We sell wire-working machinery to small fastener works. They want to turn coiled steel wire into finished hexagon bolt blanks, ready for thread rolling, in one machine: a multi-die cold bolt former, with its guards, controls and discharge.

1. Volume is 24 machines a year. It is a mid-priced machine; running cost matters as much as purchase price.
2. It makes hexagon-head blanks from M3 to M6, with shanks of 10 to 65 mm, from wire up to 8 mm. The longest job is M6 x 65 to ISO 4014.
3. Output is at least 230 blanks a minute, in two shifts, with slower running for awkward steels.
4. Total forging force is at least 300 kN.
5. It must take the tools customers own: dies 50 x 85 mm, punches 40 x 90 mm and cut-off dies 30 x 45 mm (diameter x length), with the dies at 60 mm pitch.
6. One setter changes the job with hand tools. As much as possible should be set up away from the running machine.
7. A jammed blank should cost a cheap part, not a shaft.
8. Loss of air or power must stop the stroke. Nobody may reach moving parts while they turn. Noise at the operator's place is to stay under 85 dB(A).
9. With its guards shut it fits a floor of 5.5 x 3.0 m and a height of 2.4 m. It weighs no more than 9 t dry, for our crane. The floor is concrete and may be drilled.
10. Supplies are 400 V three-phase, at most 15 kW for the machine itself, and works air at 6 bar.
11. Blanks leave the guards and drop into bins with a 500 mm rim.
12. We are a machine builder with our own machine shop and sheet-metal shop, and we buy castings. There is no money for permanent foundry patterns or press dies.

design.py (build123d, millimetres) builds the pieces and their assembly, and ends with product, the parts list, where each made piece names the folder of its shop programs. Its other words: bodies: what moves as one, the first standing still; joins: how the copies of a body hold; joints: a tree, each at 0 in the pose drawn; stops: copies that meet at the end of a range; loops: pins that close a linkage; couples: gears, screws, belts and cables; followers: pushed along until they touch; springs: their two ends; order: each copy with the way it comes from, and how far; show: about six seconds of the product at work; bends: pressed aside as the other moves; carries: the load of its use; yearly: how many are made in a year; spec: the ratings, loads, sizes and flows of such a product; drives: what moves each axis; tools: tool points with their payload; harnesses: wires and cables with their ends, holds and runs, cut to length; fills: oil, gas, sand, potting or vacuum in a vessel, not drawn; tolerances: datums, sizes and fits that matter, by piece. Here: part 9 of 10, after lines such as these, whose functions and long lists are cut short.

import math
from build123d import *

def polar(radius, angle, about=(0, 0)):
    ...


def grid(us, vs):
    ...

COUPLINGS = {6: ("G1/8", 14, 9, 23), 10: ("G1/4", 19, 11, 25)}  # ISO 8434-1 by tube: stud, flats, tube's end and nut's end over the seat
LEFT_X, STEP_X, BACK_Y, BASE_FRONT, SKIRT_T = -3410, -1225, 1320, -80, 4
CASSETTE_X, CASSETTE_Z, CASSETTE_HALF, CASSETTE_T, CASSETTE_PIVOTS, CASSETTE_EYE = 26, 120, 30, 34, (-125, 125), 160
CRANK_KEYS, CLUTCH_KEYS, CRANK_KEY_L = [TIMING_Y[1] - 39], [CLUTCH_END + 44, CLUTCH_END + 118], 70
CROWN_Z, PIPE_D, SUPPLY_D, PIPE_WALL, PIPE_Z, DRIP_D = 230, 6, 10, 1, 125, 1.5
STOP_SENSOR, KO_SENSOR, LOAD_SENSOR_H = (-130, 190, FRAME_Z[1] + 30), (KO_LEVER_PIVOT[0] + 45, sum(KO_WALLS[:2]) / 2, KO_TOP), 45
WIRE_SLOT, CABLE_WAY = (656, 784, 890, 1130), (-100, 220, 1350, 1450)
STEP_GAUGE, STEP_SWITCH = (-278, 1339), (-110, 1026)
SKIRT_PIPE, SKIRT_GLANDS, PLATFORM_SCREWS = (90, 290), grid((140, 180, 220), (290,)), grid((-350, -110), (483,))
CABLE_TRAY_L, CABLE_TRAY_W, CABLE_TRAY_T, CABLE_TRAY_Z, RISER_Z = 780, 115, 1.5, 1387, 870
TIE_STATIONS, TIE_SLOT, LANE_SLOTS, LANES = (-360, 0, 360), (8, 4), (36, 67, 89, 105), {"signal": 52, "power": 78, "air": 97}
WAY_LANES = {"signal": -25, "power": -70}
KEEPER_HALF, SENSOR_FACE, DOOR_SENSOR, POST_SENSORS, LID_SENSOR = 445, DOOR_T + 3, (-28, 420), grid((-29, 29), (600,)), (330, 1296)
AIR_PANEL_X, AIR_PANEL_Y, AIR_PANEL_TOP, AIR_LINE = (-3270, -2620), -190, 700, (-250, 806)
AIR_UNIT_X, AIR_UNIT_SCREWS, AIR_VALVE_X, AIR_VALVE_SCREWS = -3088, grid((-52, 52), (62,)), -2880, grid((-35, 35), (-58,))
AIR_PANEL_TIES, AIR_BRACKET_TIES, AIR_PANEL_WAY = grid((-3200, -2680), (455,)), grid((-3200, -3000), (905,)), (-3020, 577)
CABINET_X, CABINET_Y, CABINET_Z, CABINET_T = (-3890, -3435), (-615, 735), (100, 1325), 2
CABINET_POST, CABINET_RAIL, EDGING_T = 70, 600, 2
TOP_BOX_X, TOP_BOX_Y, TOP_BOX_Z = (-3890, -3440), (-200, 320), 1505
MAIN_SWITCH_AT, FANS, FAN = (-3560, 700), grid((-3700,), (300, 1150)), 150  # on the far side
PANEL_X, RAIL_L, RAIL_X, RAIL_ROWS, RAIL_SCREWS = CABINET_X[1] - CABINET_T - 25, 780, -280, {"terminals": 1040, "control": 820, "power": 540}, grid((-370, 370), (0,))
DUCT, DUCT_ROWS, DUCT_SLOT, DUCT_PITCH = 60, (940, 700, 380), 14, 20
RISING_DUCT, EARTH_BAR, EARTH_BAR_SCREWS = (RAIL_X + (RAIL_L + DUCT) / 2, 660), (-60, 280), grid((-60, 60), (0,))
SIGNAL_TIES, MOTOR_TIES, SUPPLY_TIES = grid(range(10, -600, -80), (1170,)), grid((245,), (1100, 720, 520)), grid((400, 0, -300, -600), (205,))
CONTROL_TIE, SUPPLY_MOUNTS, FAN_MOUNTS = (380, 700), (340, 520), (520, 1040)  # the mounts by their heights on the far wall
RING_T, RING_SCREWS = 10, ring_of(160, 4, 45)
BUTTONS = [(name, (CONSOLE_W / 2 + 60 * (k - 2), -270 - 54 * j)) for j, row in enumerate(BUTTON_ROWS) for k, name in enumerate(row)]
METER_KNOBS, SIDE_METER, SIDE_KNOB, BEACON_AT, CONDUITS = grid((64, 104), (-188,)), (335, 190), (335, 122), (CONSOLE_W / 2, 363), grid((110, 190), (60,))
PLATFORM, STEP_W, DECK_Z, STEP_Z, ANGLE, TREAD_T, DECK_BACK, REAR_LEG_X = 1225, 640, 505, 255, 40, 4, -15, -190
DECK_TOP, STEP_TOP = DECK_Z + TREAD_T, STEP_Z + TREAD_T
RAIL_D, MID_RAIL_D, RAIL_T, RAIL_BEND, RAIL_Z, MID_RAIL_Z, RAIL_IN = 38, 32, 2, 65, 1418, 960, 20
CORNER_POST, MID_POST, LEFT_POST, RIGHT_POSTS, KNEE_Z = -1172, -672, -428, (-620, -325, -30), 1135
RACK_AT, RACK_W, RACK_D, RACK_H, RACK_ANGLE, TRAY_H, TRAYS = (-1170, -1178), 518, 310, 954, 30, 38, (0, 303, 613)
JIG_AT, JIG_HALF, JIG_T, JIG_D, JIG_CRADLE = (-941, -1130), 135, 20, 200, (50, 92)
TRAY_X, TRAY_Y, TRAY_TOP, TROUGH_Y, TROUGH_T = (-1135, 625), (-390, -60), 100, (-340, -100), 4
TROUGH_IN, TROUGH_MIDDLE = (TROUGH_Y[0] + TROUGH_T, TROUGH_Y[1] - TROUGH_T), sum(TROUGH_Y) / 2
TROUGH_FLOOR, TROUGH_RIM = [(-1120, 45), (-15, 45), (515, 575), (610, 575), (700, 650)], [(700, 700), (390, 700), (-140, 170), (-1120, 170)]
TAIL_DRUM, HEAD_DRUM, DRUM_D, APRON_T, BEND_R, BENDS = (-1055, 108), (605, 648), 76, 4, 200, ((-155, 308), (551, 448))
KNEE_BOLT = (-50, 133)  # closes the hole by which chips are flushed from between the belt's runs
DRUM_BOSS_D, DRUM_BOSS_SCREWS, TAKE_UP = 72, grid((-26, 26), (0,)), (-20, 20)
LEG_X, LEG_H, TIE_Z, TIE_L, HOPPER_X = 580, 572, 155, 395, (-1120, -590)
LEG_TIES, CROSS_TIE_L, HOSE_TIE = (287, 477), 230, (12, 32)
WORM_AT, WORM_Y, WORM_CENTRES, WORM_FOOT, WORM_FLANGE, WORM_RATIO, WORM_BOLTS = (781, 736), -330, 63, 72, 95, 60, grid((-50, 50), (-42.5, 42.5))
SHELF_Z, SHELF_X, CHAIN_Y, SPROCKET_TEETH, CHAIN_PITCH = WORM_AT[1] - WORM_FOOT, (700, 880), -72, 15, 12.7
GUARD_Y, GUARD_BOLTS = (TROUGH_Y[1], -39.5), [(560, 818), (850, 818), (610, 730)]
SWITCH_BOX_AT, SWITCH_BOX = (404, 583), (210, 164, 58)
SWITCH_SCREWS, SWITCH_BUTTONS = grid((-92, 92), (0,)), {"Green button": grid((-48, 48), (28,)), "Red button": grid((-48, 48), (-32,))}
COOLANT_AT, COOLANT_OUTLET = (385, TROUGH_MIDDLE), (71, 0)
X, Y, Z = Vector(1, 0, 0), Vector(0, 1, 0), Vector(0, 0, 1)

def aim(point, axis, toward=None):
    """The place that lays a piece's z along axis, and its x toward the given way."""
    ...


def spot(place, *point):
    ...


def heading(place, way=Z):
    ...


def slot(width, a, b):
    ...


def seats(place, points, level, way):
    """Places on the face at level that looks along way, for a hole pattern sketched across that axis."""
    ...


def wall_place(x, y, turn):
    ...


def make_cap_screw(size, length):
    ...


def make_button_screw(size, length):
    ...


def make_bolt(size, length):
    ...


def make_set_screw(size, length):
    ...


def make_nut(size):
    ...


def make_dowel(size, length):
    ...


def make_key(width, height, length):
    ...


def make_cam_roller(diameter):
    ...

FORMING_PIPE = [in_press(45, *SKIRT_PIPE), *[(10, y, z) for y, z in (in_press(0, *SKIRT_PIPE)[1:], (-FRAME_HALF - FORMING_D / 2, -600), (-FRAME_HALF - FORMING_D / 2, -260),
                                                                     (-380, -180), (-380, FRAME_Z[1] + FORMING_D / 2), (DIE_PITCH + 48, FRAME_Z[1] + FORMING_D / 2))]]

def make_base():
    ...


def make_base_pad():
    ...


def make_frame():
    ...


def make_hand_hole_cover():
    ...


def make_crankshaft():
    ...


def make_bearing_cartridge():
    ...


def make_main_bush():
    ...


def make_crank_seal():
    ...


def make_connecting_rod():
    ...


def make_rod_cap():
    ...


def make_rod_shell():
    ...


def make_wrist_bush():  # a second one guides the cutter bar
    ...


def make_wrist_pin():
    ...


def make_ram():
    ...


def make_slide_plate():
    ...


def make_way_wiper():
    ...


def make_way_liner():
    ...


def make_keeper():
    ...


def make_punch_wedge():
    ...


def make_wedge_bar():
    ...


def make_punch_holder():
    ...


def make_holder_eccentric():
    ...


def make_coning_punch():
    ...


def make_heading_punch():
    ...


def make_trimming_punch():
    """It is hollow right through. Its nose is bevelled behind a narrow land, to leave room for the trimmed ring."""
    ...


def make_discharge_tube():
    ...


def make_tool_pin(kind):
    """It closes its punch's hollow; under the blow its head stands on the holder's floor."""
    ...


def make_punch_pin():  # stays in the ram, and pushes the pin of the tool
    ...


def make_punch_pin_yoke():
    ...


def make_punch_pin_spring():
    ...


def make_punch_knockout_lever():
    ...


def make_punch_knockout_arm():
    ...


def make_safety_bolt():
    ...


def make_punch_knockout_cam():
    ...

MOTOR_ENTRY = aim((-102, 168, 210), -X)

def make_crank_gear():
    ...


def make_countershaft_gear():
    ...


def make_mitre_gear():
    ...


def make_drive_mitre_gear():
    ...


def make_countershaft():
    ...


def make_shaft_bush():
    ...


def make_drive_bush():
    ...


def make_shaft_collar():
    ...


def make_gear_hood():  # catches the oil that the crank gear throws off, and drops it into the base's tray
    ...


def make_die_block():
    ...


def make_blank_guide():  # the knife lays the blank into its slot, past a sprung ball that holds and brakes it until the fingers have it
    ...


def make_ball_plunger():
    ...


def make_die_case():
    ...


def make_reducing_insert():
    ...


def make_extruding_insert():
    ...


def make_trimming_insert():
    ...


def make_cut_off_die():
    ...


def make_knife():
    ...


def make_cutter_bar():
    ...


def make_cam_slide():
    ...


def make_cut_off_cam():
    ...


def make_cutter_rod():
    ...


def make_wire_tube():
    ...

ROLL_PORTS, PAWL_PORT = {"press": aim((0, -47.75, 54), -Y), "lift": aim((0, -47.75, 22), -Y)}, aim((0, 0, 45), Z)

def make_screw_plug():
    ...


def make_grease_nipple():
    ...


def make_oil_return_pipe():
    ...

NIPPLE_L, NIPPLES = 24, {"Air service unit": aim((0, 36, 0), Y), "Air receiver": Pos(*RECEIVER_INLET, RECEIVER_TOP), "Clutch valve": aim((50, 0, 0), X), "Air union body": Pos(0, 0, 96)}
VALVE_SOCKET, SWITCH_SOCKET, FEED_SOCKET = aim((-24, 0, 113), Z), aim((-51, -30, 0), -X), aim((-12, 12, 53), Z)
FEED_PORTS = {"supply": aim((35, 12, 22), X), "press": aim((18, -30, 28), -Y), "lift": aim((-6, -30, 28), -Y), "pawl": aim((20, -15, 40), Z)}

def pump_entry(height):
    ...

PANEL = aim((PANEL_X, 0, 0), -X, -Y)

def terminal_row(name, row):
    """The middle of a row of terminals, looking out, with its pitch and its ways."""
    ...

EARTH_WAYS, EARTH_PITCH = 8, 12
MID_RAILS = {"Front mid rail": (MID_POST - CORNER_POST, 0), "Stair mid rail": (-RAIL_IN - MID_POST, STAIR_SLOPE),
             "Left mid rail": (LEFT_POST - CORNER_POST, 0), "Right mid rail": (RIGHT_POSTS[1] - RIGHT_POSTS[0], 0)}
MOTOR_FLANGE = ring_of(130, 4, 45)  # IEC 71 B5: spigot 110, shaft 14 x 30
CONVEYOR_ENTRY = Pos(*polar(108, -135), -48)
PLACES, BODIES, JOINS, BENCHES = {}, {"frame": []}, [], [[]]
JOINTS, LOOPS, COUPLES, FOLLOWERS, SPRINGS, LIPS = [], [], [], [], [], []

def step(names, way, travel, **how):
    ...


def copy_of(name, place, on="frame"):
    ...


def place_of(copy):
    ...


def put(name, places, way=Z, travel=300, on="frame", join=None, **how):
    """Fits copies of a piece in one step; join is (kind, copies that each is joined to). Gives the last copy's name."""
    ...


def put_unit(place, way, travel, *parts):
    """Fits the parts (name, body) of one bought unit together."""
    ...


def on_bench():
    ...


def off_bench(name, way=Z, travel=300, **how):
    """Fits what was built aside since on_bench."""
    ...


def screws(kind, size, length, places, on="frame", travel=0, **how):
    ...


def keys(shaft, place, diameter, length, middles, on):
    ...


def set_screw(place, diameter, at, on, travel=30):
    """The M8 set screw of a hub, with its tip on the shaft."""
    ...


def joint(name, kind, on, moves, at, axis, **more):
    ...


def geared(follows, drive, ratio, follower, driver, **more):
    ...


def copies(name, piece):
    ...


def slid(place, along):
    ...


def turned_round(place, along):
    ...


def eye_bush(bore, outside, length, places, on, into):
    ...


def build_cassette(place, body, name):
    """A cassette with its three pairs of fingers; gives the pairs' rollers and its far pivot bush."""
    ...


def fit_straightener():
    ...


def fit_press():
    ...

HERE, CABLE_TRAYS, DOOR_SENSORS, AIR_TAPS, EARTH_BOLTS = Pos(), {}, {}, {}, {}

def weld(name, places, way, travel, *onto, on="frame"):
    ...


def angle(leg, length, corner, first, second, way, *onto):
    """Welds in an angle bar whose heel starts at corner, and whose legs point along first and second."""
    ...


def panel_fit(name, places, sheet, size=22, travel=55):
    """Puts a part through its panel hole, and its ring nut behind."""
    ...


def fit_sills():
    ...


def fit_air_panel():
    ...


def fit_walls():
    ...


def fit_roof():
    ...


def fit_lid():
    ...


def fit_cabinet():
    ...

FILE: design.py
def fit_conveyor():
    (near, far), inside = TROUGH_Y, TROUGH_IN
    tail, head, output = (aim((x, 0, z), Y) for x, z in (TAIL_DRUM, HEAD_DRUM, WORM_AT))

    def side_plate(y, face, way):
        on_bench()
        side = weld("Conveyor side", Pos(0, y, 0), Z, 300, "Conveyor tray-1")
        for shoe in ("Inner belt shoe", "Outer belt shoe"):
            weld(shoe, [Pos(x, min(face, face + 12 * way.Y), z) * Rot(0, turn, 0) for (x, z), turn in zip(BENDS, (0, 180))], way, 30, side)
        off_bench(side.lower(), -way, 100)
        return side

    def bolt_boss(place, grip):
        screws("Bolt", 8, 16, seats(place, DRUM_BOSS_SCREWS, -grip, -Z))

    def mount_drum(name, place, way):
        """Slides a drum with its two bearings into its slots, and bolts the near one."""
        ends = slid(place, inside[0]), turned_round(place, inside[1])
        on_bench()
        put(name, place, on=name.lower())
        for n, end in enumerate(ends, 1):
            on_bench()
            eye_bush(25, 32, 20, end, "frame", put("Drum boss", end))
            off_bench(f"{name.lower()} bearing {n}", -heading(end), 90)
        off_bench(name.lower(), way, 120)
        bolt_boss(ends[0], TROUGH_T)
        return ends

    def stand(y, way, side):
        leg = angle(50, LEG_H, (LEG_X, y, 3), -X, way, -Z, side, "Conveyor tray-1")
        return leg, angle(ANGLE, TIE_L, (LEG_X - 50 - TIE_L, y, TIE_Z + ANGLE), -Z, way, -way, leg)

    on_bench()
    tray = put("Conveyor tray", HERE)
    for x, way in ((TRAY_X[0], -X), (TRAY_X[1] - 3, X)):
        weld("Conveyor tray end", Pos(x, 0, 0), way, 30, tray)
    on_bench()
    front = side_plate(near, inside[0], Y)
    floor = weld("Conveyor floor", HERE, Y, 30, front, "Conveyor side-2")
    back = side_plate(inside[1], inside[1], -Y)
    weld("Hopper", HERE, Z, 30, front, back)
    x, z = polar(490, 45, TROUGH_FLOOR[1])
    weld("Drip pan", Pos(x, 0, z) * Rot(0, -45, 0), -Z, 30, floor)
    far_leg, far_tie = stand(far, -Y, back)
    pump = Pos(*COOLANT_AT, TIE_Z + ANGLE + RING_T)
    on_bench()
    plate = weld("Mounting ring", pump, Z, 30, far_tie)
    put("Coolant pump", pump, Z, 200)
    for x, y in RING_SCREWS:
        screws("Bolt", 8, 16, [pump * Pos(x, y, 10)], path=[[0, 0, 18], [x, y, 0]])
    off_bench("coolant pump", -Y, 300)
    near_leg, near_tie = stand(near, Y, front)
    JOINS.append([plate, near_tie, "weld"])
    angle(ANGLE, CROSS_TIE_L, (LEG_X - 5, near + 5, TIE_Z + ANGLE), -Z, -X, -Z, near_leg, far_leg)
    shelf = weld("Gearbox shelf", HERE, X, 30, front, back)
    upright = weld("Shelf upright", Pos(0, TROUGH_MIDDLE - 20, 0), Z, 30, shelf)
    weld("Shelf gusset", HERE, X, 30, shelf, upright)
    bosses = mount_drum("Tail drum", tail * Rot(0, 0, 90), -X)
    bolt_boss(bosses[1], TROUGH_T)
    off_bench("trough")
    width, height, depth = SWITCH_BOX
    face = Pos(SWITCH_BOX_AT[0], near - depth, SWITCH_BOX_AT[1]) * aim((0, 0, 0), -Y) * Rot(0, 0, 45)
    box = weld("Switch box", face * Pos(-width / 2, 0, -depth) * Rot(90, 0, 0), -Y, 100, front)
    weld("Cover post", seats(face, SWITCH_SCREWS, 2 - depth, Z), -Y, depth, box)

    # Drive
    bosses = mount_drum("Head drum", head, Z)
    on_bench()
    weld("Cover post", seats(HERE, GUARD_BOLTS, GUARD_Y[0] + 3, Y), Y, 20, put("Chain guard plate", HERE))
    off_bench("chain guard plate", Y, 80)
    bolt_boss(bosses[1], TROUGH_T + 3)
    put("Apron belt", HERE, in_place="wound")
    eye_bush(25, 32, 20, slid(output, TROUGH_MIDDLE - 20), "frame", upright)
    gearbox = Pos(WORM_AT[0], WORM_Y, WORM_AT[1])
    motor = gearbox * aim((-WORM_FLANGE - 12, 0, WORM_CENTRES), X)
    on_bench()
    step([copy_of("Worm gearbox", gearbox), copy_of("Worm wheel", slid(output, WORM_Y), "conveyor"), copy_of("Worm", motor, "conveyor motor")], Z, 250)
    put_unit(motor, -X, 60, ("Conveyor motor", "frame"), ("Conveyor motor shaft", "conveyor motor"))
    for seat in seats(motor, MOTOR_FLANGE, -10, -Z):
        screws("Bolt", 8, 16, [seat])
    off_bench("gear motor", Z, 250)
    screws("Cap screw", 8, 25, seats(gearbox, WORM_BOLTS, -WORM_FOOT - 10, -Z))
    on_bench()
    shaft = put("Gearbox shaft", output, on="conveyor")
    keys(shaft, output, 25, 22, [WORM_Y - 30], "conveyor")
    off_bench("gearbox shaft", -Y, 360)
    for copy, place, body in ((shaft, output, "conveyor"), ("Head drum-1", head, "head drum")):
        keys(copy, place, 25, 22, [CHAIN_Y + 10], body)
        put("Sprocket", slid(place, CHAIN_Y), Y, 40, body)
        set_screw(place, 25, CHAIN_Y + 16, body, 15)
    put("Conveyor chain", Pos(0, CHAIN_Y, 0), in_place="wound")
    on_bench()
    weld("Chain guard cover", HERE, Y, 60, put("Chain guard rim", HERE))
    off_bench("chain guard", Y, 80)
    screws("Button screw", 4, 8, seats(HERE, GUARD_BOLTS, GUARD_Y[1], Y))
    screws("Bolt", 8, 16, seats(HERE, [KNEE_BOLT], near, -Y))
    # Switch box
    panel_fit("Cable gland", seats(face, [(0, -depth / 2)], -height / 2, -Y), 2, travel=25)
    on_bench()
    put("Switch plate", face)
    for name, points in SWITCH_BUTTONS.items():
        panel_fit(name, seats(face, points, 2, Z), 2)
    off_bench("switch plate", -Y, 70)
    screws("Button screw", 4, 8, seats(face, SWITCH_SCREWS, 2, Z))
    off_bench("conveyor", -Y, 600)
    joint("conveyor", "hinge", "frame", "conveyor", gearbox.position, Y)
    joint("conveyor motor", "hinge", "frame", "conveyor motor", motor.position, X)
    for body, place in (("head drum", head), ("tail drum", tail)):
        joint(body, "hinge", "frame", body, spot(place, 0, 0, TROUGH_MIDDLE), Y)
    geared("conveyor motor", "conveyor", WORM_RATIO, "Worm-1", "Worm wheel-1", unit=True)
    COUPLES.append({"follows": "head drum", "drive": "conveyor", "between": ["Sprocket-2", "Sprocket-1"], "belt": "Conveyor chain-1"})
    COUPLES.append({"follows": "tail drum", "drive": "head drum", "between": ["Tail drum-1", "Head drum-1"], "belt": "Apron belt-1"})


def fit_platform():
    edge, step_edge, a = -PLATFORM, -STEP_W, ANGLE
    wing, tread, rear = PLATFORM - STEP_W - a, STEP_W - a, PLATFORM + DECK_BACK - 2 * a
    on_bench()
    corner = angle(a, DECK_Z, (edge, edge, 0), X, Y, Z)
    front = angle(a, wing - a, (edge + a, edge, DECK_Z), Y, -Z, Z, corner)
    stair = angle(a, DECK_Z, (step_edge, edge, 0), -X, Y, Z, front)
    inner = angle(a, DECK_Z, (step_edge, step_edge, 0), -X, Y, Z, angle(a, wing, (step_edge, edge + a, DECK_Z), -X, -Z, Z, stair))
    nosing = angle(a, tread, (step_edge, step_edge, DECK_Z), Y, -Z, Z, inner)
    right = angle(a, DECK_Z, (0, step_edge, 0), -X, Y, Z, nosing)
    short = angle(a, STEP_Z, (0, step_edge + a, DECK_Z), -X, -Z, Z, right)
    weld("Deck brace", HERE, X, 30, right, short)
    left = angle(a, rear, (edge, edge + a, DECK_Z), X, -Z, Z, corner)
    rear_left = angle(a, DECK_Z, (edge, DECK_BACK, 0), X, -Y, Z, left)
    back = angle(a, rear, (edge + a, DECK_BACK - a, DECK_Z), -Y, -Z, Z, left)
    rear_right = angle(a, DECK_Z, (REAR_LEG_X + a, DECK_BACK - a, 0), -X, Y, Z, back)
    step_front = angle(a, tread, (step_edge, edge, STEP_Z), Y, -Z, -Y, stair)
    low = angle(a, STEP_Z, (0, edge, 0), -X, Y, Z, step_front)
    step_side = angle(a, wing, (0, edge + a, STEP_Z), -X, -Z, X, low, right)
    step_back = angle(a, tread, (step_edge, step_edge, STEP_Z), -Y, -Z, Z, step_side)
    # Joists under the plates
    step_joist = angle(a, wing - a, ((step_edge - a) / 2, edge + a, STEP_Z), X, -Z, Z, step_front, step_back)
    joists = [angle(a, wing - a, (edge + a, step_edge, DECK_Z), Y, -Z, Z, left, inner), angle(a, tread + DECK_BACK - 2 * a, (step_edge, step_edge + a, DECK_Z), X, -Z, Z, nosing, back)]
    lower = weld("Step plate", Pos(0, 0, STEP_Z), Z, 300, step_front, step_side, step_back, step_joist, stair)
    deck = weld("Deck plate", Pos(0, 0, DECK_Z), Z, 30, front, nosing, short, left, back, *joists, rear_left, rear_right)
    along_front, along_left, along_right = Pos(0, edge + RAIL_IN, 0), wall_place(edge + RAIL_IN, 0, 90), wall_place(-RAIL_IN, 0, 90)
    post = weld("Rail post", along_front * aim((MID_POST, 0, DECK_TOP), X, Z), Z, 30, deck)
    mids = [weld(name, along_front * Pos(u, 0, MID_RAIL_Z) * Rot(0, MID_RAILS[name][1], 0), way, 30, post) for name, u, way in (("Front mid rail", CORNER_POST, -X), ("Stair mid rail", MID_POST, X))]
    weld("Stair rail", along_front, Z, 1200, deck, lower, post, *mids)
    weld("Left rail", along_left, Z, 1000, deck, put("Left mid rail", along_left * Pos(CORNER_POST, 0, MID_RAIL_Z)))
    post = weld("Rail post", along_right * aim((RIGHT_POSTS[1], 0, DECK_TOP), X, Z), Z, 30, deck)
    mids = [weld("Right mid rail", along_right * Pos(u, 0, MID_RAIL_Z), way, 30, post) for u, way in zip(RIGHT_POSTS, (-Y, Y))]
    weld("Right rail", along_right, Z, 1000, deck, post, *mids)
    # Rack, and the jig in which the spare cassette is set
    (x, y), top = RACK_AT, DECK_TOP + RACK_H
    on_bench()
    trays = [put("Rack tray", Pos(x + 3, y + RACK_D / 2, z) * Rot(turn, 0, 0)) for z, turn in [(DECK_TOP + z, 90) for z in TRAYS] + [(top, -90)]]
    for u, v in grid((0, 1), (0, 1)):
        angle(RACK_ANGLE, RACK_H, (x + u * RACK_W, y + v * RACK_D, DECK_TOP), X * (1 - 2 * u), Y * (1 - 2 * v), X * (2 * u - 1), *trays)
    off_bench("rack", Z, 1000)
    JOINS.append([trays[0], deck, "weld"])  # stitched all round
    jig = Pos(*JIG_AT, top)
    sides = [weld("Jig side", jig * Pos(u, 0, 0), Z, 30, trays[-1]) for u in (-JIG_HALF, JIG_HALF - JIG_T)]
    weld("Jig bar", [jig * Pos(0, 0, 36), jig * Pos(0, JIG_D, 0) * Rot(90, 0, 0)], Z, 100, *sides)
    on_bench()
    build_cassette(jig * aim((0, *JIG_CRADLE), -Y, -Z), "frame", "spare fingers")
    off_bench("spare cassette", Z, 150)
    screws("Cap screw", 12, 40, seats(jig, grid(CASSETTE_PIVOTS, JIG_CRADLE[1:]), JIG_CRADLE[0] - 14.9, -Y))
    off_bench("platform", path=[[0, 0, 200], [0, -1400, 0]])
    screws("Button screw", 6, 12, seats(HERE, PLATFORM_SCREWS, STEP_X + ANGLE / 10, X), path=[[65, 0, 0], [0, 0, -50], [0, -1150, 0]])


fit_press()
fit_sills()
fit_air_panel()
fit_walls()
fit_straightener()
fit_roof()
fit_lid()
fit_cabinet()
fit_conveyor()
fit_platform()

HARNESSES, SLACK = [], 8  # a run that bends is cut so much longer
STAND_OFF, BREAKOUT = {"M12": 40, "ferrule": 5, "screw": 2, "ring": 11}, 30  # where the free length starts behind an end; from a breakout to its corner
CABLE_D = {"2x0.34": 4.6, "3x0.34": 4.7, "4x0.34": 5.2, "2x0.5": 5, "20x0.5": 11.2, "15x0.5 screened": 10.4, "5x0.75": 7, "4x1.5": 8, "4x6 screened": 13.9, "4x10": 16.6, "1x10": 6}


class Harness:
    """A tree of runs from its source outward; each end and hold has a point and the way that the run passes it."""

    def __init__(self, name, lane="signal", bend=6, **how):
        self.ends, self.holds, self.runs, self.wires, self.cables = {}, {}, [], [], []
        HARNESSES.append({"name": name, **how, **vars(self)})
        self.lane, self.bend, self.passes, self.nets, self.before, self.lifts = lane, bend, {}, {}, {}, {}

    def end(self, name, copy, by, place, nets=(), pitch=0, **how):
        """An end at a place of the copy; single wires name the net at each of its terminals."""
        place = place_of(copy) * place
        self.ends[name] = {"on": copy, "by": by, "at": list(place.position), "out": list(heading(place)), "row": list(heading(place, X)), **how}
        if pitch:
            self.ends[name]["pins"] = {str(k + 1): list(spot(place, pitch * (k - (len(nets) - 1) / 2), 0, 0)) for k in range(len(nets))}
        self.passes[name], self.nets[name] = (spot(place, 0, 0, STAND_OFF.get(by.split()[0], 0)), heading(place)), list(nets)
        return name

    def bare_end(self, name, by, at, way, nets=()):
        self.ends[name] = {"by": by, "at": list(at), "along" if by == "strip" else "out": list(way)}
        self.passes[name], self.nets[name] = (Vector(at), way), list(nets)
        return name

    def hold(self, at, way, **how):
        name = f"h{len(self.holds) + 1}"
        self.holds[name], self.passes[name] = {"at": list(at), "along": list(way), **how}, (Vector(at), way)
        return name

    def held_by(self, copy, at, way=Z):
        return self.hold(spot(place_of(copy), 0, 0, at), heading(place_of(copy), way), by=copy)

    def tie(self, copy, at, up, way, **how):
        """A cable tie at a point of the copy's face; the bundle lies on that face."""
        name = self.hold(at, way, tie=copy, **how)
        self.lifts[name] = up
        return name

    def run(self, *via, **how):
        """Lays runs through ends, holds and points. Gives the last end or hold."""
        stops = [k for k, stop in enumerate(via) if isinstance(stop, str)]
        for j, k in zip(stops, stops[1:]):
            self.before[via[k]] = via[j], self.passes[via[j]][1]
            self.runs.append({"via": [via[j], 0, *map(list, via[j + 1:k]), via[k]], **how})
        return via[-1]

    def way_to(self, stop):
        return (self.way_to(self.before[stop][0]) if stop in self.before else []) + [stop]

    def across(self, hold):
        """The width of the bundle of cables at a hold."""
        sizes = []
        for cable in self.cables:
            there, back = self.way_to(cable["from"]), self.way_to(cable["to"])
            fork = len(set(there) & set(back)) - 1
            if hold in there[fork:] + back[fork:]:
                sizes.append(cable["d"])
        return max(sum(sorted(sizes)[-2:]), 1.2 * math.hypot(*sizes) * (len(sizes) > 2))

    def cut(self):
        """Seats the bundles in their ties, and cuts each run to the length of its course."""
        for name, up in self.lifts.items():
            at, way = self.passes[name]
            self.passes[name] = at + up * (self.across(name) / 2 + 0.5), way
            self.holds[name]["at"] = list(self.passes[name][0])
        for run in self.runs:
            first, _, *points, last = run["via"]
            course = [self.passes[first][0], *map(Vector, points), self.passes[last][0]]
            if run.get("dressed"):
                legs = [b - a for a, b in zip(course, course[1:]) if (b - a).length > 0.1]
                turns = [math.radians(a.get_angle(b)) for a, b in zip(legs, legs[1:])]
                length = sum(leg.length for leg in legs) - self.bend * sum(2 * math.tan(turn / 2) - turn for turn in turns)
            else:
                arrives = self.passes[last][1] * (-1 if "out" in self.ends.get(last, ()) else 1)
                length = Edge.make_spline(course, [self.before[last][1], arrives], scale=False).length
                length += SLACK * (length > (course[-1] - course[0]).length + SLACK)
            run["via"][1] = math.ceil(length)

    def along(self, tray, sense, *via, ties=3):
        """Goes on along a cable tray. Gives its ties."""
        copy = CABLE_TRAYS[tray]
        place = place_of(copy)
        held = [self.tie(copy, spot(place, sense * x, LANES[self.lane], 0), heading(place), heading(place, X * sense)) for x in TIE_STATIONS[:ties]]
        self.run(*via, *held, **{} if self.lane == "air" else {"cover": "ties"})
        return held

    def comb(self, via, origin, way, taps, **how):
        """A dressed trunk through origin along way, with a breakout to each tap: an end, or a further comb (origin, way, taps, words)."""
        def corner(tap):
            return origin + way * ((self.passes[tap][0] if isinstance(tap, str) else tap[0]) - origin).dot(way)

        taps = sorted(taps, key=lambda tap: corner(tap).dot(way))
        for tap in taps:
            if tap is not taps[-1] and (len(via) > 1 or (corner(tap) - self.passes[via[0]][0]).length > 2 * BREAKOUT):
                via = [self.run(*via, self.hold(corner(tap) - way * BREAKOUT, way), dressed=True, **how if len(via) == 1 else {"cover": "ties"})]
            if isinstance(tap, str):
                at, out = self.passes[tap]
                slot = [at + out * 22] * ("in" in how)
                self.run(*via, corner(tap), *slot, tap, dressed=True, **{} if len(via) == 1 else {"cover": "ties"})
            else:
                self.comb([*via, corner(tap)], corner(tap), *tap[1:3], **tap[3])

    def cable(self, kind, start, end, nets, amps, pins=None, first=1):
        colours = ["brown", "black", "grey", "green-yellow"][-len(nets):] if "PE" in nets else ["brown", "white", "blue", "black", "grey"] if len(nets) < 6 else ["black"] * len(nets)
        cores = [[net, str(k), str(pin), colours[pin - 1], 0 if net == "PE" else amps] for k, (net, pin) in enumerate(zip(nets, pins or range(1, 99)), first)]
        self.cables.append({"kind": f"{kind} cable", "d": CABLE_D[kind], "from": start, "to": end, "cores": cores})
        for name in (start, end):
            if self.ends[name]["by"] != "strip":
                self.nets[name] = []

    def connect(self, wire_of):
        """Loops each net from terminal to terminal; wire_of gives its size and colour, and its current."""
        last = {}
        for name, nets in self.nets.items():
            for net in filter(None, dict.fromkeys(nets)):
                pin = f"{name}.{nets.index(net) + 1}"
                if net in last:
                    self.wires.append([net.split()[0], last[net], pin, *wire_of(net)])
                last[net] = pin
        self.nets = {}


def phases(prefix, *more):
    return [f"{prefix}{n}" for n in (1, 2, 3)] + list(more)


def on_panel(u, z, out):
    return spot(PANEL, u, z, out)


def terminals(harness, copy, row, nets, first=0, name=None):
    """The end on a row of a device's terminals, from its way first on."""
    place, pitch, ways = terminal_row(copy.rsplit("-", 1)[0], row)
    return harness.end(name or f"{copy} row {row + 1} way {first + 1}", copy, "ferrule", place * Pos(pitch * (first + (len(nets) - ways) / 2), 0, 0), nets, pitch)


def under_inverter(harness, name, y, depth, nets, pitch):
    return harness.end(name, "Inverter-1", "ferrule", aim((-depth, y, -145), -Z, Y), nets, pitch)


def behind(harness, copy, depth, nets, pitch=8):
    """The end on the terminals at the back of a panel part, which is wired on the bench."""
    return harness.end(copy, copy, "ferrule", aim((0, 0, -depth), -Z), nets, pitch, after=copy)


def through_cable_way(harness):
    return harness.tie("Cable duct-1", ((LEFT_X + TOP_BOX_X[1]) / 2, WAY_LANES[harness.lane], CABLE_WAY[2] + EDGING_T), Z, X)


def under_belt(harness, x):
    """Across the conveyor's stand."""
    return harness.tie("Angle 40x395-1", (x, TROUGH_Y[1] - ANGLE / 2, TIE_Z + ANGLE), Z, -Y), (x + 10, TROUGH_Y[0] + ANGLE / 2, TIE_Z + ANGLE + 8)


def back_from(harness, hold):
    """Turns a hold round, for the runs that leave on its other side."""
    at, way = harness.passes[hold]
    harness.passes[hold] = at, -way
    return hold


BUTTON_NETS = ["RESET", "INCH_MODE", "SINGLE_MODE", "FEED_ON", "ROLLS_ON", "CLEAR", "OIL_ON", "MOTOR_ON", "INCH", "OIL_OFF", "MOTOR_OFF", "", "JETS_AUTO", "BELT_AUTO", "START1", "START2"]
STOP_NETS, SWITCH_BOX_NETS, KNOB_NETS = ["STOP1", "STOP1_BACK", "STOP2", "STOP2_BACK"], ["JETS_ON", "BELT_ON", "JETS_OFF", "BELT_OFF"], ["COUNT_ON", "LAMP_TEST"]
CONSOLE_STOP_NETS, FEED_STOP_NETS = ["STOP1", "LINK1", "STOP2", "LINK2"], ["LINK1", "STOP1_BACK", "LINK2", "STOP2_BACK"]  # in series on both channels
SENSOR_NETS, PRESSURE_NETS, STARTER_NETS = ["DEAD_CENTRE", "SAFETY_BOLT", "WIRE_END", "SHORT_FEED", "OVERLOAD"], ["AIR", "CLUTCH_AIR", "OIL"], ["OIL_PUMP", "JET_PUMP", "BELT"]
ANALOGUE_NETS = ["+10V", "SPEED_SET", "AGND", "SPEED", "LOAD"]

# Depth behind the panel, and nets
INSTRUMENTS = {"Speed knob-1": (45, ANALOGUE_NETS[:3]), "Ammeter-1": (45, ["LOAD", "AGND"]), "Selector-1": (45, ["+24V", KNOB_NETS[0]]), "Selector-2": (45, ["+24V", KNOB_NETS[1]]),
               "Hour meter-1": (45, ["RUN", "0V"]), "Speed meter-1": (50, ["SPEED", "AGND"]), "Fault display-1": (60, ["+24V", "0V", "BUS_A", "BUS_B"]),
               "Piece counter-1": (70, ["+24V", "0V", "STROKE", "BATCH"]), "Beacon base-1": (16, ["BEACON", "0V"])}
STRIP_NETS = {"Terminal strip-2": [], "Terminal strip-1": []}  # filled from the right as the cables arrive


def wire_signals():
    h = Harness("Signals")
    way = back_from(h, through_cable_way(h))
    ties = [h.tie("Mounting plate-1", on_panel(*at, 0), -X, Y) for at in SIGNAL_TIES]
    h.run(way, on_panel(85, 1290, 55), *ties, cover="ties")
    back_from(h, way)

    def field(end, kind, nets, amps=0.1, pins=None):
        """A cable from the next free terminals to an end."""
        ways = terminal_row("Terminal strip", 0)[2]
        strip, taken = next(item for item in STRIP_NETS.items() if len(item[1]) + len(nets) <= ways)
        taken[:0] = nets
        start = terminals(h, strip, 0, nets, ways - len(taken), f"X {end}")
        h.run(next((tie for tie in ties[::-1] if h.passes[start][0].Y - h.passes[tie][0].Y > 25 + 2 * len(nets)), ties[0]), start)
        h.cable(f"{len(nets)}x{kind}", start, end, nets, amps, pins)

    def plug(name, copy, place=aim((0, 0, -60), -Z), ways=4):
        return h.end(name, copy, f"M12 {ways}", place, keyed="a marker sleeve")

    def guard(name, *via, over_tray=True):
        """The guards' sensors pass the safety relay's test pulse from one to the next."""
        end, n = plug(name, DOOR_SENSORS[name]), sum(other in h.ends for other in DOOR_SENSORS)
        at, out = h.passes[end]
        h.run(*via, *[Vector(*tuple(at + out * 35)[:2], CABLE_TRAY_Z + 5)] * over_tray, end)
        field(end, "0.34", ["+24V", f"GUARD{n - 1}", "0V", f"GUARD{n}"])

    def sensor(n, *via, **how):
        socket = [f"Proximity sensor-{n + 1}"] if n < 3 else [f"Load sensor-{n - 2}", Pos(0, 0, LOAD_SENSOR_H)]
        field(h.run(*via, plug(SENSOR_NETS[n].lower(), *socket), **how), "0.34", ["+24V", "0V", SENSOR_NETS[n]], pins=(1, 3, 4))

    def to_console(n, start, name, kind, nets):
        roof, console = h.held_by(f"Conduit gland-{n + 2}", 14), h.held_by(f"Conduit gland-{n}", 14, -Z)
        h.run(start, h.passes[roof][0] + (-90, 0, -110), roof)
        h.run(roof, h.passes[roof][0] + (105, 0, 105), console, cover="conduit 20")
        field(h.run(console, h.bare_end(name, "strip", h.passes[console][0] + X * 60, X, nets)), kind, nets)

    def single_wire(net):
        return "0.5 mm2 black", 0.1

    # Front of the drive housing
    window = h.along("window door", 1, way, (LEFT_X + 85, -210, CABLE_TRAY_Z))
    flywheel = h.along("flywheel door", 1, window[2])
    guard("window door", window[1])
    guard("flywheel door", flywheel[1])
    step = h.along("step riser", 1, flywheel[2], ties=2)
    # Rear and end
    tail = h.along("tail", -1, way)
    motor = h.along("motor door", -1, tail[2])
    gear = h.along("gear door", -1, motor[2])
    cutter = h.along("cutter door", -1, gear[2])
    end = h.along("end", -1, cutter[2])
    down = h.along("end riser", 1, end[2])
    guard("motor door", tail[2], over_tray=False)
    guard("gear door", motor[2])
    guard("cutter door", gear[2])
    guard("ratchet door", end[0])
    guard("feed door", end[1])
    guard("lid", end[1], (-150, 450, CABLE_TRAY_Z + 20), (-165, 350, LID_SENSOR[1] + 20), over_tray=False)
    pipe = h.run(down[2], *[h.tie("Forming oil pipe-1", (x, SKIRT_PIPE[0], SKIRT_PIPE[1] + 8), Z, -X) for x in (-200, -480)])
    for name in ("right tool door", "left tool door"):
        guard(name, pipe, spot(place_of(DOOR_SENSORS[name]), 0, 0, -140) - Z * 60, over_tray=False)
    sensor(0, motor[2])
    sensor(3, cutter[0], (-930, 1000, CABLE_TRAY_Z))
    sensor(4, down[0], (-50, 170, 1080), (-170, 370, 1060))
    sensor(1, step[1], (STEP_X - 45, -140, 810), spot(place_of("Sensor tube-1"), 0, 0, 60))
    h.ends["safety_bolt"].update(after="Proximity sensor-2", fitted_in_place=True)  # a screw-on plug, wired once the lead is through the tube
    clips = [h.hold(spot(place_of(f"Pipe clip 10-{n}"), 0, 0, 5), X, by=f"Pipe clip 10-{n}") for n in (4, 3)]
    h.run(end[0], (-130, 880, CABLE_TRAY_Z + 20), (-70, 815, 1200), (-75, 805, 1010), (-50, 775, 940), clips[0])
    sensor(2, *clips, spot(place_of("Proximity sensor-3"), -75, 0, -150), cover="conduit 7")
    # Air panel
    riser = h.along("tail riser", -1, way, ties=2)
    bracket = [h.tie("Air bracket-1", (x, AIR_PANEL_Y + 12, z), Y, X) for x, z in AIR_BRACKET_TIES]
    valve = plug("clutch valve", "Clutch valve-1", VALVE_SOCKET, 5)
    field(h.run(riser[0], h.passes[bracket[0]][0] + (-95, 30, 65), *bracket, h.passes[valve][0] + (0, 45, 40), valve), "0.75", ["+24V", "CLUTCH1", "0V", "CLUTCH2", "SPOOLS"], 1)
    over_lip = [h.passes[riser[1]][0] + to for to in ((75, 15, -80), (72, -40, -150))]
    for n, net in enumerate(PRESSURE_NETS, 1):
        switch = plug(f"{net.lower()} pressure", f"Pressure switch-{n}", SWITCH_SOCKET)
        at = h.passes[switch][0]
        level = [(x, at.Y, at.Z) for x in range(AIR_PANEL_X[0] + 50, int(at.X) - 50, 90)]
        field(h.run(riser[1], *over_lip, (AIR_PANEL_X[0] - 25, AIR_PANEL_Y - 15, at.Z + 60), *level, switch), "0.34", ["+24V", net], pins=(1, 4))
    field(h.run(step[0], (STEP_X - 100, STEP_SWITCH[0] - 10, STEP_SWITCH[1] + 40), behind(h, "Inching switch-1", 45, ["+24V", "INCH"])), "0.5", ["+24V", "INCH"])
    field(h.run(end[0], (-130, 800, CABLE_TRAY_Z + 25), plug("feed valves", "Feed valves-1", FEED_SOCKET)), "0.34", ["PAWL", "0V", "ROLLS"], 0.2, (2, 3, 4))
    stop = behind(h, "Emergency stop-1", 50, FEED_STOP_NETS, 5)
    h.run(end[0], (-130, 895, CABLE_TRAY_Z + 20), h.passes[stop][0] + (-45, 10, 110), stop)
    field(stop, "0.34", FEED_STOP_NETS)
    # Console
    face = place_of("Button plate-1")
    rightward, upward, count, rows = heading(face, X), heading(face, Y), {"Selector": len(METER_KNOBS), "Emergency stop": 1}, {}
    to_console(1, window[2], "buttons", "0.5", ["+24V", *filter(None, BUTTON_NETS), *CONSOLE_STOP_NETS])
    for (kind, (_, row)), net in zip(BUTTONS, BUTTON_NETS):
        count[kind] = count.get(kind, 0) + 1
        rows.setdefault(row, []).append(behind(h, f"{kind}-{count[kind]}", *((45, ["+24V", net]) if net else (50, CONSOLE_STOP_NETS, 5))))
    h.comb(["buttons", spot(face, 25, -440, -130)], spot(face, 25, 0, -95), upward, [(spot(face, 25, row + 20, -95), rightward, taps, {}) for row, taps in rows.items()])
    h.connect(single_wire)
    to_console(2, window[2], "meters", "0.5 screened", list(dict.fromkeys(net for _, nets in INSTRUMENTS.values() for net in nets)))
    taps = [behind(h, copy, *terminal) for copy, terminal in INSTRUMENTS.items()]
    foot = h.passes["meters"][0] + X * 68
    h.comb(["meters", foot], foot, Z, [*taps[:2], (foot + Z * 190, X, taps[2:6], {}), *taps[6:]])
    h.connect(single_wire)
    # The conveyor's switch box
    box, nets = place_of("Switch plate-1"), ["+24V", *SWITCH_BOX_NETS]
    inside = h.bare_end("switch box", "strip", spot(box, 0, -55, -SWITCH_BOX[2] / 2), heading(box, Y), nets)
    field(h.run(down[2], h.held_by("Cable gland-1", 10), *under_belt(h, 170), (270, TROUGH_Y[0] - 45, TIE_Z + 110), spot(box, -40, -150, -SWITCH_BOX[2] / 2), h.held_by("Cable gland-4", 10, -Z), inside), "0.75", nets)
    for copy, net in zip([f"{kind}-{count[kind] + n}" for kind in SWITCH_BUTTONS for n in (1, 2)], SWITCH_BOX_NETS):
        toward = X * math.copysign(1, (box.position - place_of(copy).position).dot(heading(box, X)))
        h.run(inside, h.end(copy, copy, "ferrule", aim(toward * 10 - Z * 34, toward, Z), ["+24V", net], 8, after=copy))
    h.connect(single_wire)
    h.cut()


def wire_motors():
    h = Harness("Motors", "power", 10)
    way = back_from(h, through_cable_way(h))
    ties = [h.tie("Mounting plate-1", on_panel(*at, 0), -X, -Z) for at in MOTOR_TIES]
    h.run(way, on_panel(150, 1290, 70), *ties, cover="ties")
    back_from(h, way)
    inverter = h.run(ties[1], on_panel(335, 625, 75), under_inverter(h, "inverter", -45, 110, phases("U", "PE"), 14))
    feeds = [phases(f"{n}T", f"PE {n}") for n in (1, 2, 3)]
    cores = h.run(ties[2], h.bare_end("starters", "strip", on_panel(MOTOR_TIES[2][0], 460, 10), -Z, [*sum(feeds, []), "PE"]))
    starters = [terminals(h, f"Motor starter-{n}", 1, nets) for n, nets in enumerate(feeds, 1)]
    bar = h.end("earth bar", "Earth bar-1", "ferrule", aim((EARTH_PITCH * (EARTH_WAYS - 1) / 2, 6, 5), Y), ["PE"])
    *duct, how = in_duct(2, 42, [bar, *starters])
    h.comb([cores, on_panel(MOTOR_TIES[2][0], DUCT_ROWS[2], 42)], *duct, **how)
    riser = h.along("tail riser", -1, way)
    main = h.run(riser[1], h.end("main motor", "Main motor-1", "screw", MOTOR_ENTRY))
    h.cable("4x6 screened", inverter, main, phases("U", "PE"), 21.5)
    panel = [h.tie("Air panel-1", (x, AIR_PANEL_Y + 6, z), Y, X, after="Air panel-1") for x, z in AIR_PANEL_TIES]
    oil = h.run(riser[2], h.passes[riser[2]][0] + (20, -25, -75), *panel, h.end("oil pump", "Oil pump-1", "screw", pump_entry(220)))
    last = way
    for tray, sense in (("tail", -1), ("motor door", -1), ("gear door", -1), ("cutter door", -1), ("end", -1), ("end riser", 1)):
        last = h.along(tray, sense, last)[2]
    leg = [h.tie("Angle 50x572-2", (LEG_X - 25, TROUGH_Y[0], 3 + z), -Y, Z) for z in LEG_TIES]
    entry = h.end("conveyor motor", "Conveyor motor-1", "screw", CONVEYOR_ENTRY)
    belt = h.run(last, h.held_by("Cable gland-2", 10), *under_belt(h, 200), (320, TROUGH_Y[0] - 35, TIE_Z + 30), *leg, h.passes[entry][0] + (45, 10, -60), entry)
    jets = h.run(last, h.held_by("Cable gland-3", 10), (215, -60, 280), h.end("forming oil pump", "Coolant pump-1", "screw", pump_entry(125)))
    for k, (end, amps) in enumerate(zip((oil, jets, belt), (0.6, 0.4, 1.1))):
        h.cable("4x1.5", cores, end, phases(f"{k + 1}T", "PE"), amps, first=4 * k + 1)
    base = h.end("base", EARTH_BOLTS["base"], "ring M10", aim((0, 0, 0), -X, Z), after=EARTH_BOLTS["base"])
    h.cable("1x10", cores, h.run(riser[2], base), ["PE"], 0, first=13)
    h.connect(lambda net: (f"{10 if net == 'PE' else 1.5} mm2 green-yellow", 0) if "PE" in net else ("1.5 mm2 black 600 V", 1.1))
    h.cut()


def in_duct(row, out, taps):
    """The comb of a level duct, from the rising duct leftward."""
    return on_panel(RISING_DUCT[0], DUCT_ROWS[row], out), Y, taps, {"in": f"Wiring duct-{row + 1}"}


def on_far_wall(harness, x, z, across, way=Z):
    """A self-adhesive tie mount, stuck into the cabinet before its doors are hung."""
    return harness.hold((x, CABINET_Y[1] - CABINET_T - across / 2, z), way, by="glue", on="Cabinet shell-1", after="Inverter-1")


def wire_mains():
    def wire_of(net):
        size, amps = {"2": (2.5, 13), "3": (1.5, 3)}.get(net.split()[-1][0], (10, 25))
        return (f"{size} mm2 green-yellow", 0) if "PE" in net else (f"{size} mm2 black 600 V", amps)

    h, earths = Harness("Mains", bend=16), ["PE", "PE 1", "PE 2", "PE 3", "PE 3A", ""]
    gland, feed = "Conduit gland-5", phases("IN", "PE")
    works = h.bare_end("works", "open", spot(place_of(gland), 0, 0, 28), Y)
    ties = [h.hold(on_panel(*at, 8.5), Y, tie="Mounting plate-1") for at in SUPPLY_TIES]
    h.run(works, h.held_by(gland, -10, -Z), cover="conduit 20")
    cores = h.run(f"h{len(h.holds)}", ties[0], h.bare_end("supply", "strip", on_panel(260, SUPPLY_TIES[0][1], 8.5), Y, feed))
    h.cable("4x10", works, cores, feed, 25)
    bar = h.end("earth bar", "Earth bar-1", "ferrule", aim((0, 6, 5), Y), earths, EARTH_PITCH)
    line, load = (h.end(name, "Main switch-1", "ferrule", aim((0, y, -30), -Z), phases(net), 8) for name, y, net in (("line", 7, "IN"), ("load", -7, "L")))
    fuses = [terminals(h, f"Fuse holder-{n}", 0, phases("L")) for n in (1, 2, 3)]
    fused = [terminals(h, f"Fuse holder-{n}", 1, phases(f"{n}L")) for n in (1, 2, 3)]
    starters = [terminals(h, f"Motor starter-{n}", 0, phases("3L", "PE 3")) for n in (1, 2, 3)]
    supply = terminals(h, "Power supply-1", 1, ["3L1", "3L2", "PE 3A"])
    inverter = under_inverter(h, "inverter", 45, 110, phases("1L", "PE 1"), 14)
    sockets = [behind(h, f"Service socket-{n}", 30, phases("2L", "PE 2"), 7) for n in (2, 1)]
    turn, drop = h.passes[line][0] - Y * 45, h.passes[load][0] - Y * 105
    mounts = [on_far_wall(h, turn.X, z, 16) for z in SUPPLY_MOUNTS]
    corner, last = Vector(turn.X, h.passes[mounts[0]][0].Y, SUPPLY_TIES[0][1]), h.passes[mounts[1]][0]
    h.run(cores, *ties[1:], h.passes[ties[-1]][0] + Y * 35, corner, *mounts, last + Z * 35, turn - Z * 65, turn, line, dressed=True, cover="ties")
    h.run(load, drop, drop - Z * 65, h.passes[fuses[0]][0] + Z * 55, fuses[0], dressed=True)
    link = on_panel(-h.passes[fuses[0]][0].Y, DUCT_ROWS[1], 18)
    h.comb([fuses[0], link], link, -Y, fuses[1:], **{"in": "Wiring duct-2"})
    foot, aside = on_panel(RISING_DUCT[0], SUPPLY_TIES[0][1], 18), {}
    h.comb([cores, foot], foot, Z, [in_duct(2, 18, [bar, *fused]), in_duct(1, 18, [*starters, supply]),
                                    (on_panel(0, 320, 40), -Y, [(on_panel(500, 320, 40), -X, sockets, aside)], aside), (on_panel(0, 780, 40), -Y, [inverter], aside)], **{"in": "Wiring duct-4"})
    h.connect(wire_of)
    h.cut()


def wire_control():
    h = Harness("Control")
    inputs = [*filter(None, BUTTON_NETS[1:]), *KNOB_NETS, "BATCH", *SWITCH_BOX_NETS, *SENSOR_NETS, *PRESSURE_NETS, "BUS_A", "BUS_B"]
    outputs = ["+24V", "0V", "ENGAGE", "SAFE", "RUN", "READY", *STARTER_NETS, "ROLLS", "PAWL", "STROKE", "BEACON"]

    def in_groups(copy, row, nets, size=8):
        """The wires of so many terminals leave the duct by one slot."""
        nets = nets + [""] * (-len(nets) % size)
        return [terminals(h, copy, row, nets[k:k + size], k) for k in range(0, len(nets), size) if any(nets[k:k + size])]

    upper = [terminals(h, "Power supply-1", 0, ["+24V", "0V"]), *in_groups("Controller-1", 0, inputs),
             terminals(h, "Safety relay-1", 0, [*STOP_NETS, "GUARD0", f"GUARD{len(DOOR_SENSORS)}", "CLUTCH1", "CLUTCH2"])]
    for strip, nets in STRIP_NETS.items():  # like nets of a strip are bridged, so each takes one wire at most
        once = [net * (net not in nets[:k] and not (net.startswith(("GUARD", "LINK")) and nets.count(net) > 1)) for k, net in enumerate(nets)]
        upper += in_groups(strip, 1, [""] * (terminal_row("Terminal strip", 1)[2] - len(nets)) + once, 12)
    lower = [*in_groups("Controller-1", 1, outputs), terminals(h, "Safety relay-1", 1, ["+24V", "0V", "ENGAGE", "SAFE", "RESET", "SPOOLS", "STO1", "STO2"]),
             *[terminals(h, f"Motor starter-{n}", 2, [net, "0V"]) for n, net in enumerate(STARTER_NETS, 1)]]
    inverter = under_inverter(h, "inverter", 40, 190, ["STO1", "STO2", "RUN", "READY", "0V", *ANALOGUE_NETS], 5)
    low, high = (back_from(h, on_far_wall(h, PANEL_X - 42, z, 6, way)) for z, way in zip(FAN_MOUNTS, (-Z, Z)))
    foot, tied, drop = on_panel(RISING_DUCT[0], 620, 42), on_panel(*CONTROL_TIE, 5), h.passes[inverter][0] - Z * 50
    tie = h.run(inverter, drop, (tied.X, tied.Y, drop.Z), h.hold(tied, -Z, tie="Mounting plate-1"), dressed=True, cover="ties")
    h.comb([tie, (tied.X, tied.Y, foot.Z), foot - Y * 160, foot], foot, Z, [in_duct(1, 42, [*lower, low]), in_duct(0, 42, [*upper, high])], **{"in": "Wiring duct-4"})
    for n, mount in enumerate((low, high), 1):
        fan = h.end(f"fan {n}", f"Filter fan-{n}", "ferrule", aim((FAN / 2 - 3.1, 0, -35), X), ["+24V", "0V"], 8)
        (x, y, _), at = h.passes[mount][0], h.passes[fan][0]
        h.run(mount, (x, y, at.Z), (x - 25, at.Y, at.Z), fan, dressed=True, cover="ties")
    h.connect(lambda net: ("1 mm2 blue", 4) if net in ("+24V", "0V") else ("0.5 mm2 blue", 0.5 if "CLUTCH" in net else 0.1))
    h.cut()


def pipe_air():
    """The hoses go in before the roof goes on."""
    def hose(name, outside, bore, start, end, *via, trays=()):
        h = Harness(name, "air", after="@end wall")
        via = [h.end("from", start[0], "fitting", start[1], after=start[0]), *via]
        for tray, sense in trays:
            via = h.along(tray, sense, *via)[2:]
        h.run(*via, h.end("to", end[0], "fitting", end[1]))
        h.cables.append({"kind": f"PU hose {outside}x{bore}", "d": outside, "from": "from", "to": "to"})
        h.cut()

    nipples = {unit: (f"{unit}-1", slid(place, NIPPLE_L)) for unit, place in NIPPLES.items()}
    taps = {name: (copy, Pos(0, 0, COUPLINGS[PIPE_D][3])) for name, copy in AIR_TAPS.items()}
    valves = {name: ("Feed valves-1", place) for name, place in FEED_PORTS.items()}
    hose("Clutch air", 12, 8, nipples["Clutch valve"], nipples["Air union body"], (-1930, -355, 990))
    hose("Receiver air", 12, 8, nipples["Air service unit"], nipples["Air receiver"], (AIR_UNIT_X + 40, 100, 860), (-2760, 400, 980))
    hose("Air watch", 6, 4, taps["receiver"], taps["air switch"], (-2720, 350, 890), (AIR_PANEL_WAY[0] + 10, 60, 670), (AIR_PANEL_WAY[0], AIR_PANEL_Y + 30, AIR_PANEL_WAY[1]), (AIR_PANEL_WAY[0], AIR_PANEL_Y, AIR_PANEL_WAY[1]))
    hose("Clutch watch", 6, 4, taps["valve"], taps["clutch switch"])
    hose("Feed air", 6, 4, taps["feed"], valves["supply"], (-2700, 290, 900), (-3080, 60, 740), (-3180, -90, 520), (-3270, -85, 420),
         trays=(("tail riser", 1), ("tail", -1), ("motor door", -1), ("gear door", -1), ("cutter door", -1)))
    for name, place in ROLL_PORTS.items():
        hose(f"Roll {name} air", 6, 4, valves[name], ("Roll cylinder-1", place))
    hose("Pawl air", 4, 2.5, valves["pawl"], ("Pawl cylinder-1", PAWL_PORT), (-170, 800, 1345), (-170, 930, 1300))


def pipe_forming_oil():
    """From the pump's tail to the pipe's, with a worm clip at each; the spare length lies coiled round the pump."""
    h, spare = Harness("Forming oil"), Pos(COOLANT_AT[0] + 30, COOLANT_AT[1], 272) * Rot(18, -8, 0)
    pump = h.end("pump", "Coolant pump-1", "fitting", Pos(*COOLANT_OUTLET, 40))
    pipe = h.end("pipe", "Forming oil pipe-1", "fitting", aim(FORMING_PIPE[0], X))
    turns = [spot(spare, *polar(135, 45 * k), 3 * (8 - k)) for k in range(3, 15)]
    tie = h.tie("Angle 40x230-1", (LEG_X - 5 - sum(HOSE_TIE) / 2, TROUGH_MIDDLE, TIE_Z + ANGLE), Z, Y)
    h.run(pump, *[h.passes[pump][0] + to for to in ((-5, 25, 65), (-55, 95, 90))], *turns, tie, h.passes[tie][0] + (-130, 180, 45), pipe)
    h.cables.append({"kind": "white PU hose 22x16", "d": 22, "from": pump, "to": pipe})
    h.cut()


wire_signals()
wire_motors()
wire_mains()
wire_control()
pipe_air()
pipe_forming_oil()

if __name__ == "__main__":
    assembly = Compound(children=[
        *copies("Base pad", make_base_pad()),  # Base pad
        *copies("Base", make_base()),  # Base
        *copies("Frame", make_frame()),  # Frame
        *copies("Cap screw M20x90", make_cap_screw(20, 90)),  # Cap screw M20x90
        *copies("Oil return pipe", make_oil_return_pipe()),  # Oil return pipe
        *copies("Grease nipple", make_grease_nipple()),  # Grease nipple
        *copies("Crankshaft", make_crankshaft()),  # Crankshaft
        *copies("Screw plug", make_screw_plug()),  # Screw plug
        *copies("Bearing cartridge", make_bearing_cartridge()),  # Bearing cartridge
        *copies("Main bush", make_main_bush()),  # Main bush
        *copies("Crank seal", make_crank_seal()),  # Crank seal
        *copies("Cap screw M16x50", make_cap_screw(16, 50)),  # Cap screw M16x50
        *copies("Gear hood", make_gear_hood()),  # Gear hood
        *copies("Way liner", make_way_liner()),  # Way liner
        *copies("Rod shell", make_rod_shell()),  # Rod shell
        *copies("Rod cap", make_rod_cap()),  # Rod cap
        *copies("Ram", make_ram()),  # Ram
        *copies("Connecting rod", make_connecting_rod()),  # Connecting rod
        *copies("Wrist bush", make_wrist_bush()),  # Wrist bush
        *copies("Wrist pin", make_wrist_pin()),  # Wrist pin
        *copies("Slide plate", make_slide_plate()),  # Slide plate
        *copies("Way wiper", make_way_wiper()),  # Way wiper
        *copies("Button screw M4x8", make_button_screw(4, 8)),  # Button screw M4x8
        *copies("Punch pin yoke", make_punch_pin_yoke()),  # Punch pin yoke
        *copies("Punch pin spring", make_punch_pin_spring()),  # Punch pin spring
        *copies("Punch pin", make_punch_pin()),  # Punch pin
        *copies("Punch knockout lever", make_punch_knockout_lever()),  # Punch knockout lever
        *copies("Punch knockout arm", make_punch_knockout_arm()),  # Punch knockout arm
        *copies("Cam roller 35", make_cam_roller(35)),  # Cam roller 35
        *copies("Set screw M8x10", make_set_screw(8, 10)),  # Set screw M8x10
        *copies("Punch wedge", make_punch_wedge()),  # Punch wedge
        *copies("Punch holder", make_punch_holder()),  # Punch holder
        *copies("Holder eccentric", make_holder_eccentric()),  # Holder eccentric
        *copies("Bolt M12x80", make_bolt(12, 80)),  # Bolt M12x80
        *copies("Discharge tube", make_discharge_tube()),  # Discharge tube
        *copies("Coning punch", make_coning_punch()),  # Coning punch
        *copies("Heading punch", make_heading_punch()),  # Heading punch
        *copies("Trimming punch", make_trimming_punch()),  # Trimming punch
        *copies("Short tool pin", make_tool_pin("Short")),  # Short tool pin
        *copies("Long tool pin", make_tool_pin("Long")),  # Long tool pin
        *copies("Safety bolt", make_safety_bolt()),  # Safety bolt
        *copies("Set screw M12x30", make_set_screw(12, 30)),  # Set screw M12x30
        *copies("Wedge bar", make_wedge_bar()),  # Wedge bar
        *copies("Nut M10", make_nut(10)),  # Nut M10
        *copies("Keeper", make_keeper()),  # Keeper
        *copies("Cap screw M16x140", make_cap_screw(16, 140)),  # Cap screw M16x140
        *copies("Punch knockout cam", make_punch_knockout_cam()),  # Punch knockout cam
        *copies("Countershaft", make_countershaft()),  # Countershaft
        *copies("Key 14x9x32", make_key(14, 9, 32)),  # Key 14x9x32
        *copies("Shaft bush", make_shaft_bush()),  # Shaft bush
        *copies("Key 20x12x56", make_key(20, 12, 56)),  # Key 20x12x56
        *copies("Drive bush", make_drive_bush()),  # Drive bush
        *copies("Shaft collar", make_shaft_collar()),  # Shaft collar
        *copies("Hand hole cover", make_hand_hole_cover()),  # Hand hole cover
        *copies("Bolt M8x16", make_bolt(8, 16)),  # Bolt M8x16
        *copies("Countershaft gear", make_countershaft_gear()),  # Countershaft gear
        *copies("Key 25x14x70", make_key(25, 14, CRANK_KEY_L)),  # Key 25x14x70
        *copies("Crank gear", make_crank_gear()),  # Crank gear
        *copies("Mitre gear", make_mitre_gear()),  # Mitre gear
        *copies("Drive mitre gear", make_drive_mitre_gear()),  # Drive mitre gear
        *copies("Dowel 16x100", make_dowel(16, 100)),  # Dowel 16x100
        *copies("Die block", make_die_block()),  # Die block
        *copies("Blank guide", make_blank_guide()),  # Blank guide
        *copies("Ball plunger", make_ball_plunger()),  # Ball plunger
        *copies("Die case", make_die_case()),  # Die case
        *copies("Reducing insert", make_reducing_insert()),  # Reducing insert
        *copies("Extruding insert", make_extruding_insert()),  # Extruding insert
        *copies("Trimming insert", make_trimming_insert()),  # Trimming insert
        *copies("Cut-off die", make_cut_off_die()),  # Cut-off die
        *copies("Wire tube", make_wire_tube()),  # Wire tube
        *copies("Cutter bar", make_cutter_bar()),  # Cutter bar
        *copies("Knife", make_knife()),  # Knife
        *copies("Cap screw M8x25", make_cap_screw(8, 25)),  # Cap screw M8x25
        *copies("Cam slide", make_cam_slide()),  # Cam slide
        *copies("Cut-off cam", make_cut_off_cam()),  # Cut-off cam
        *copies("Cutter rod", make_cutter_rod()),  # Cutter rod
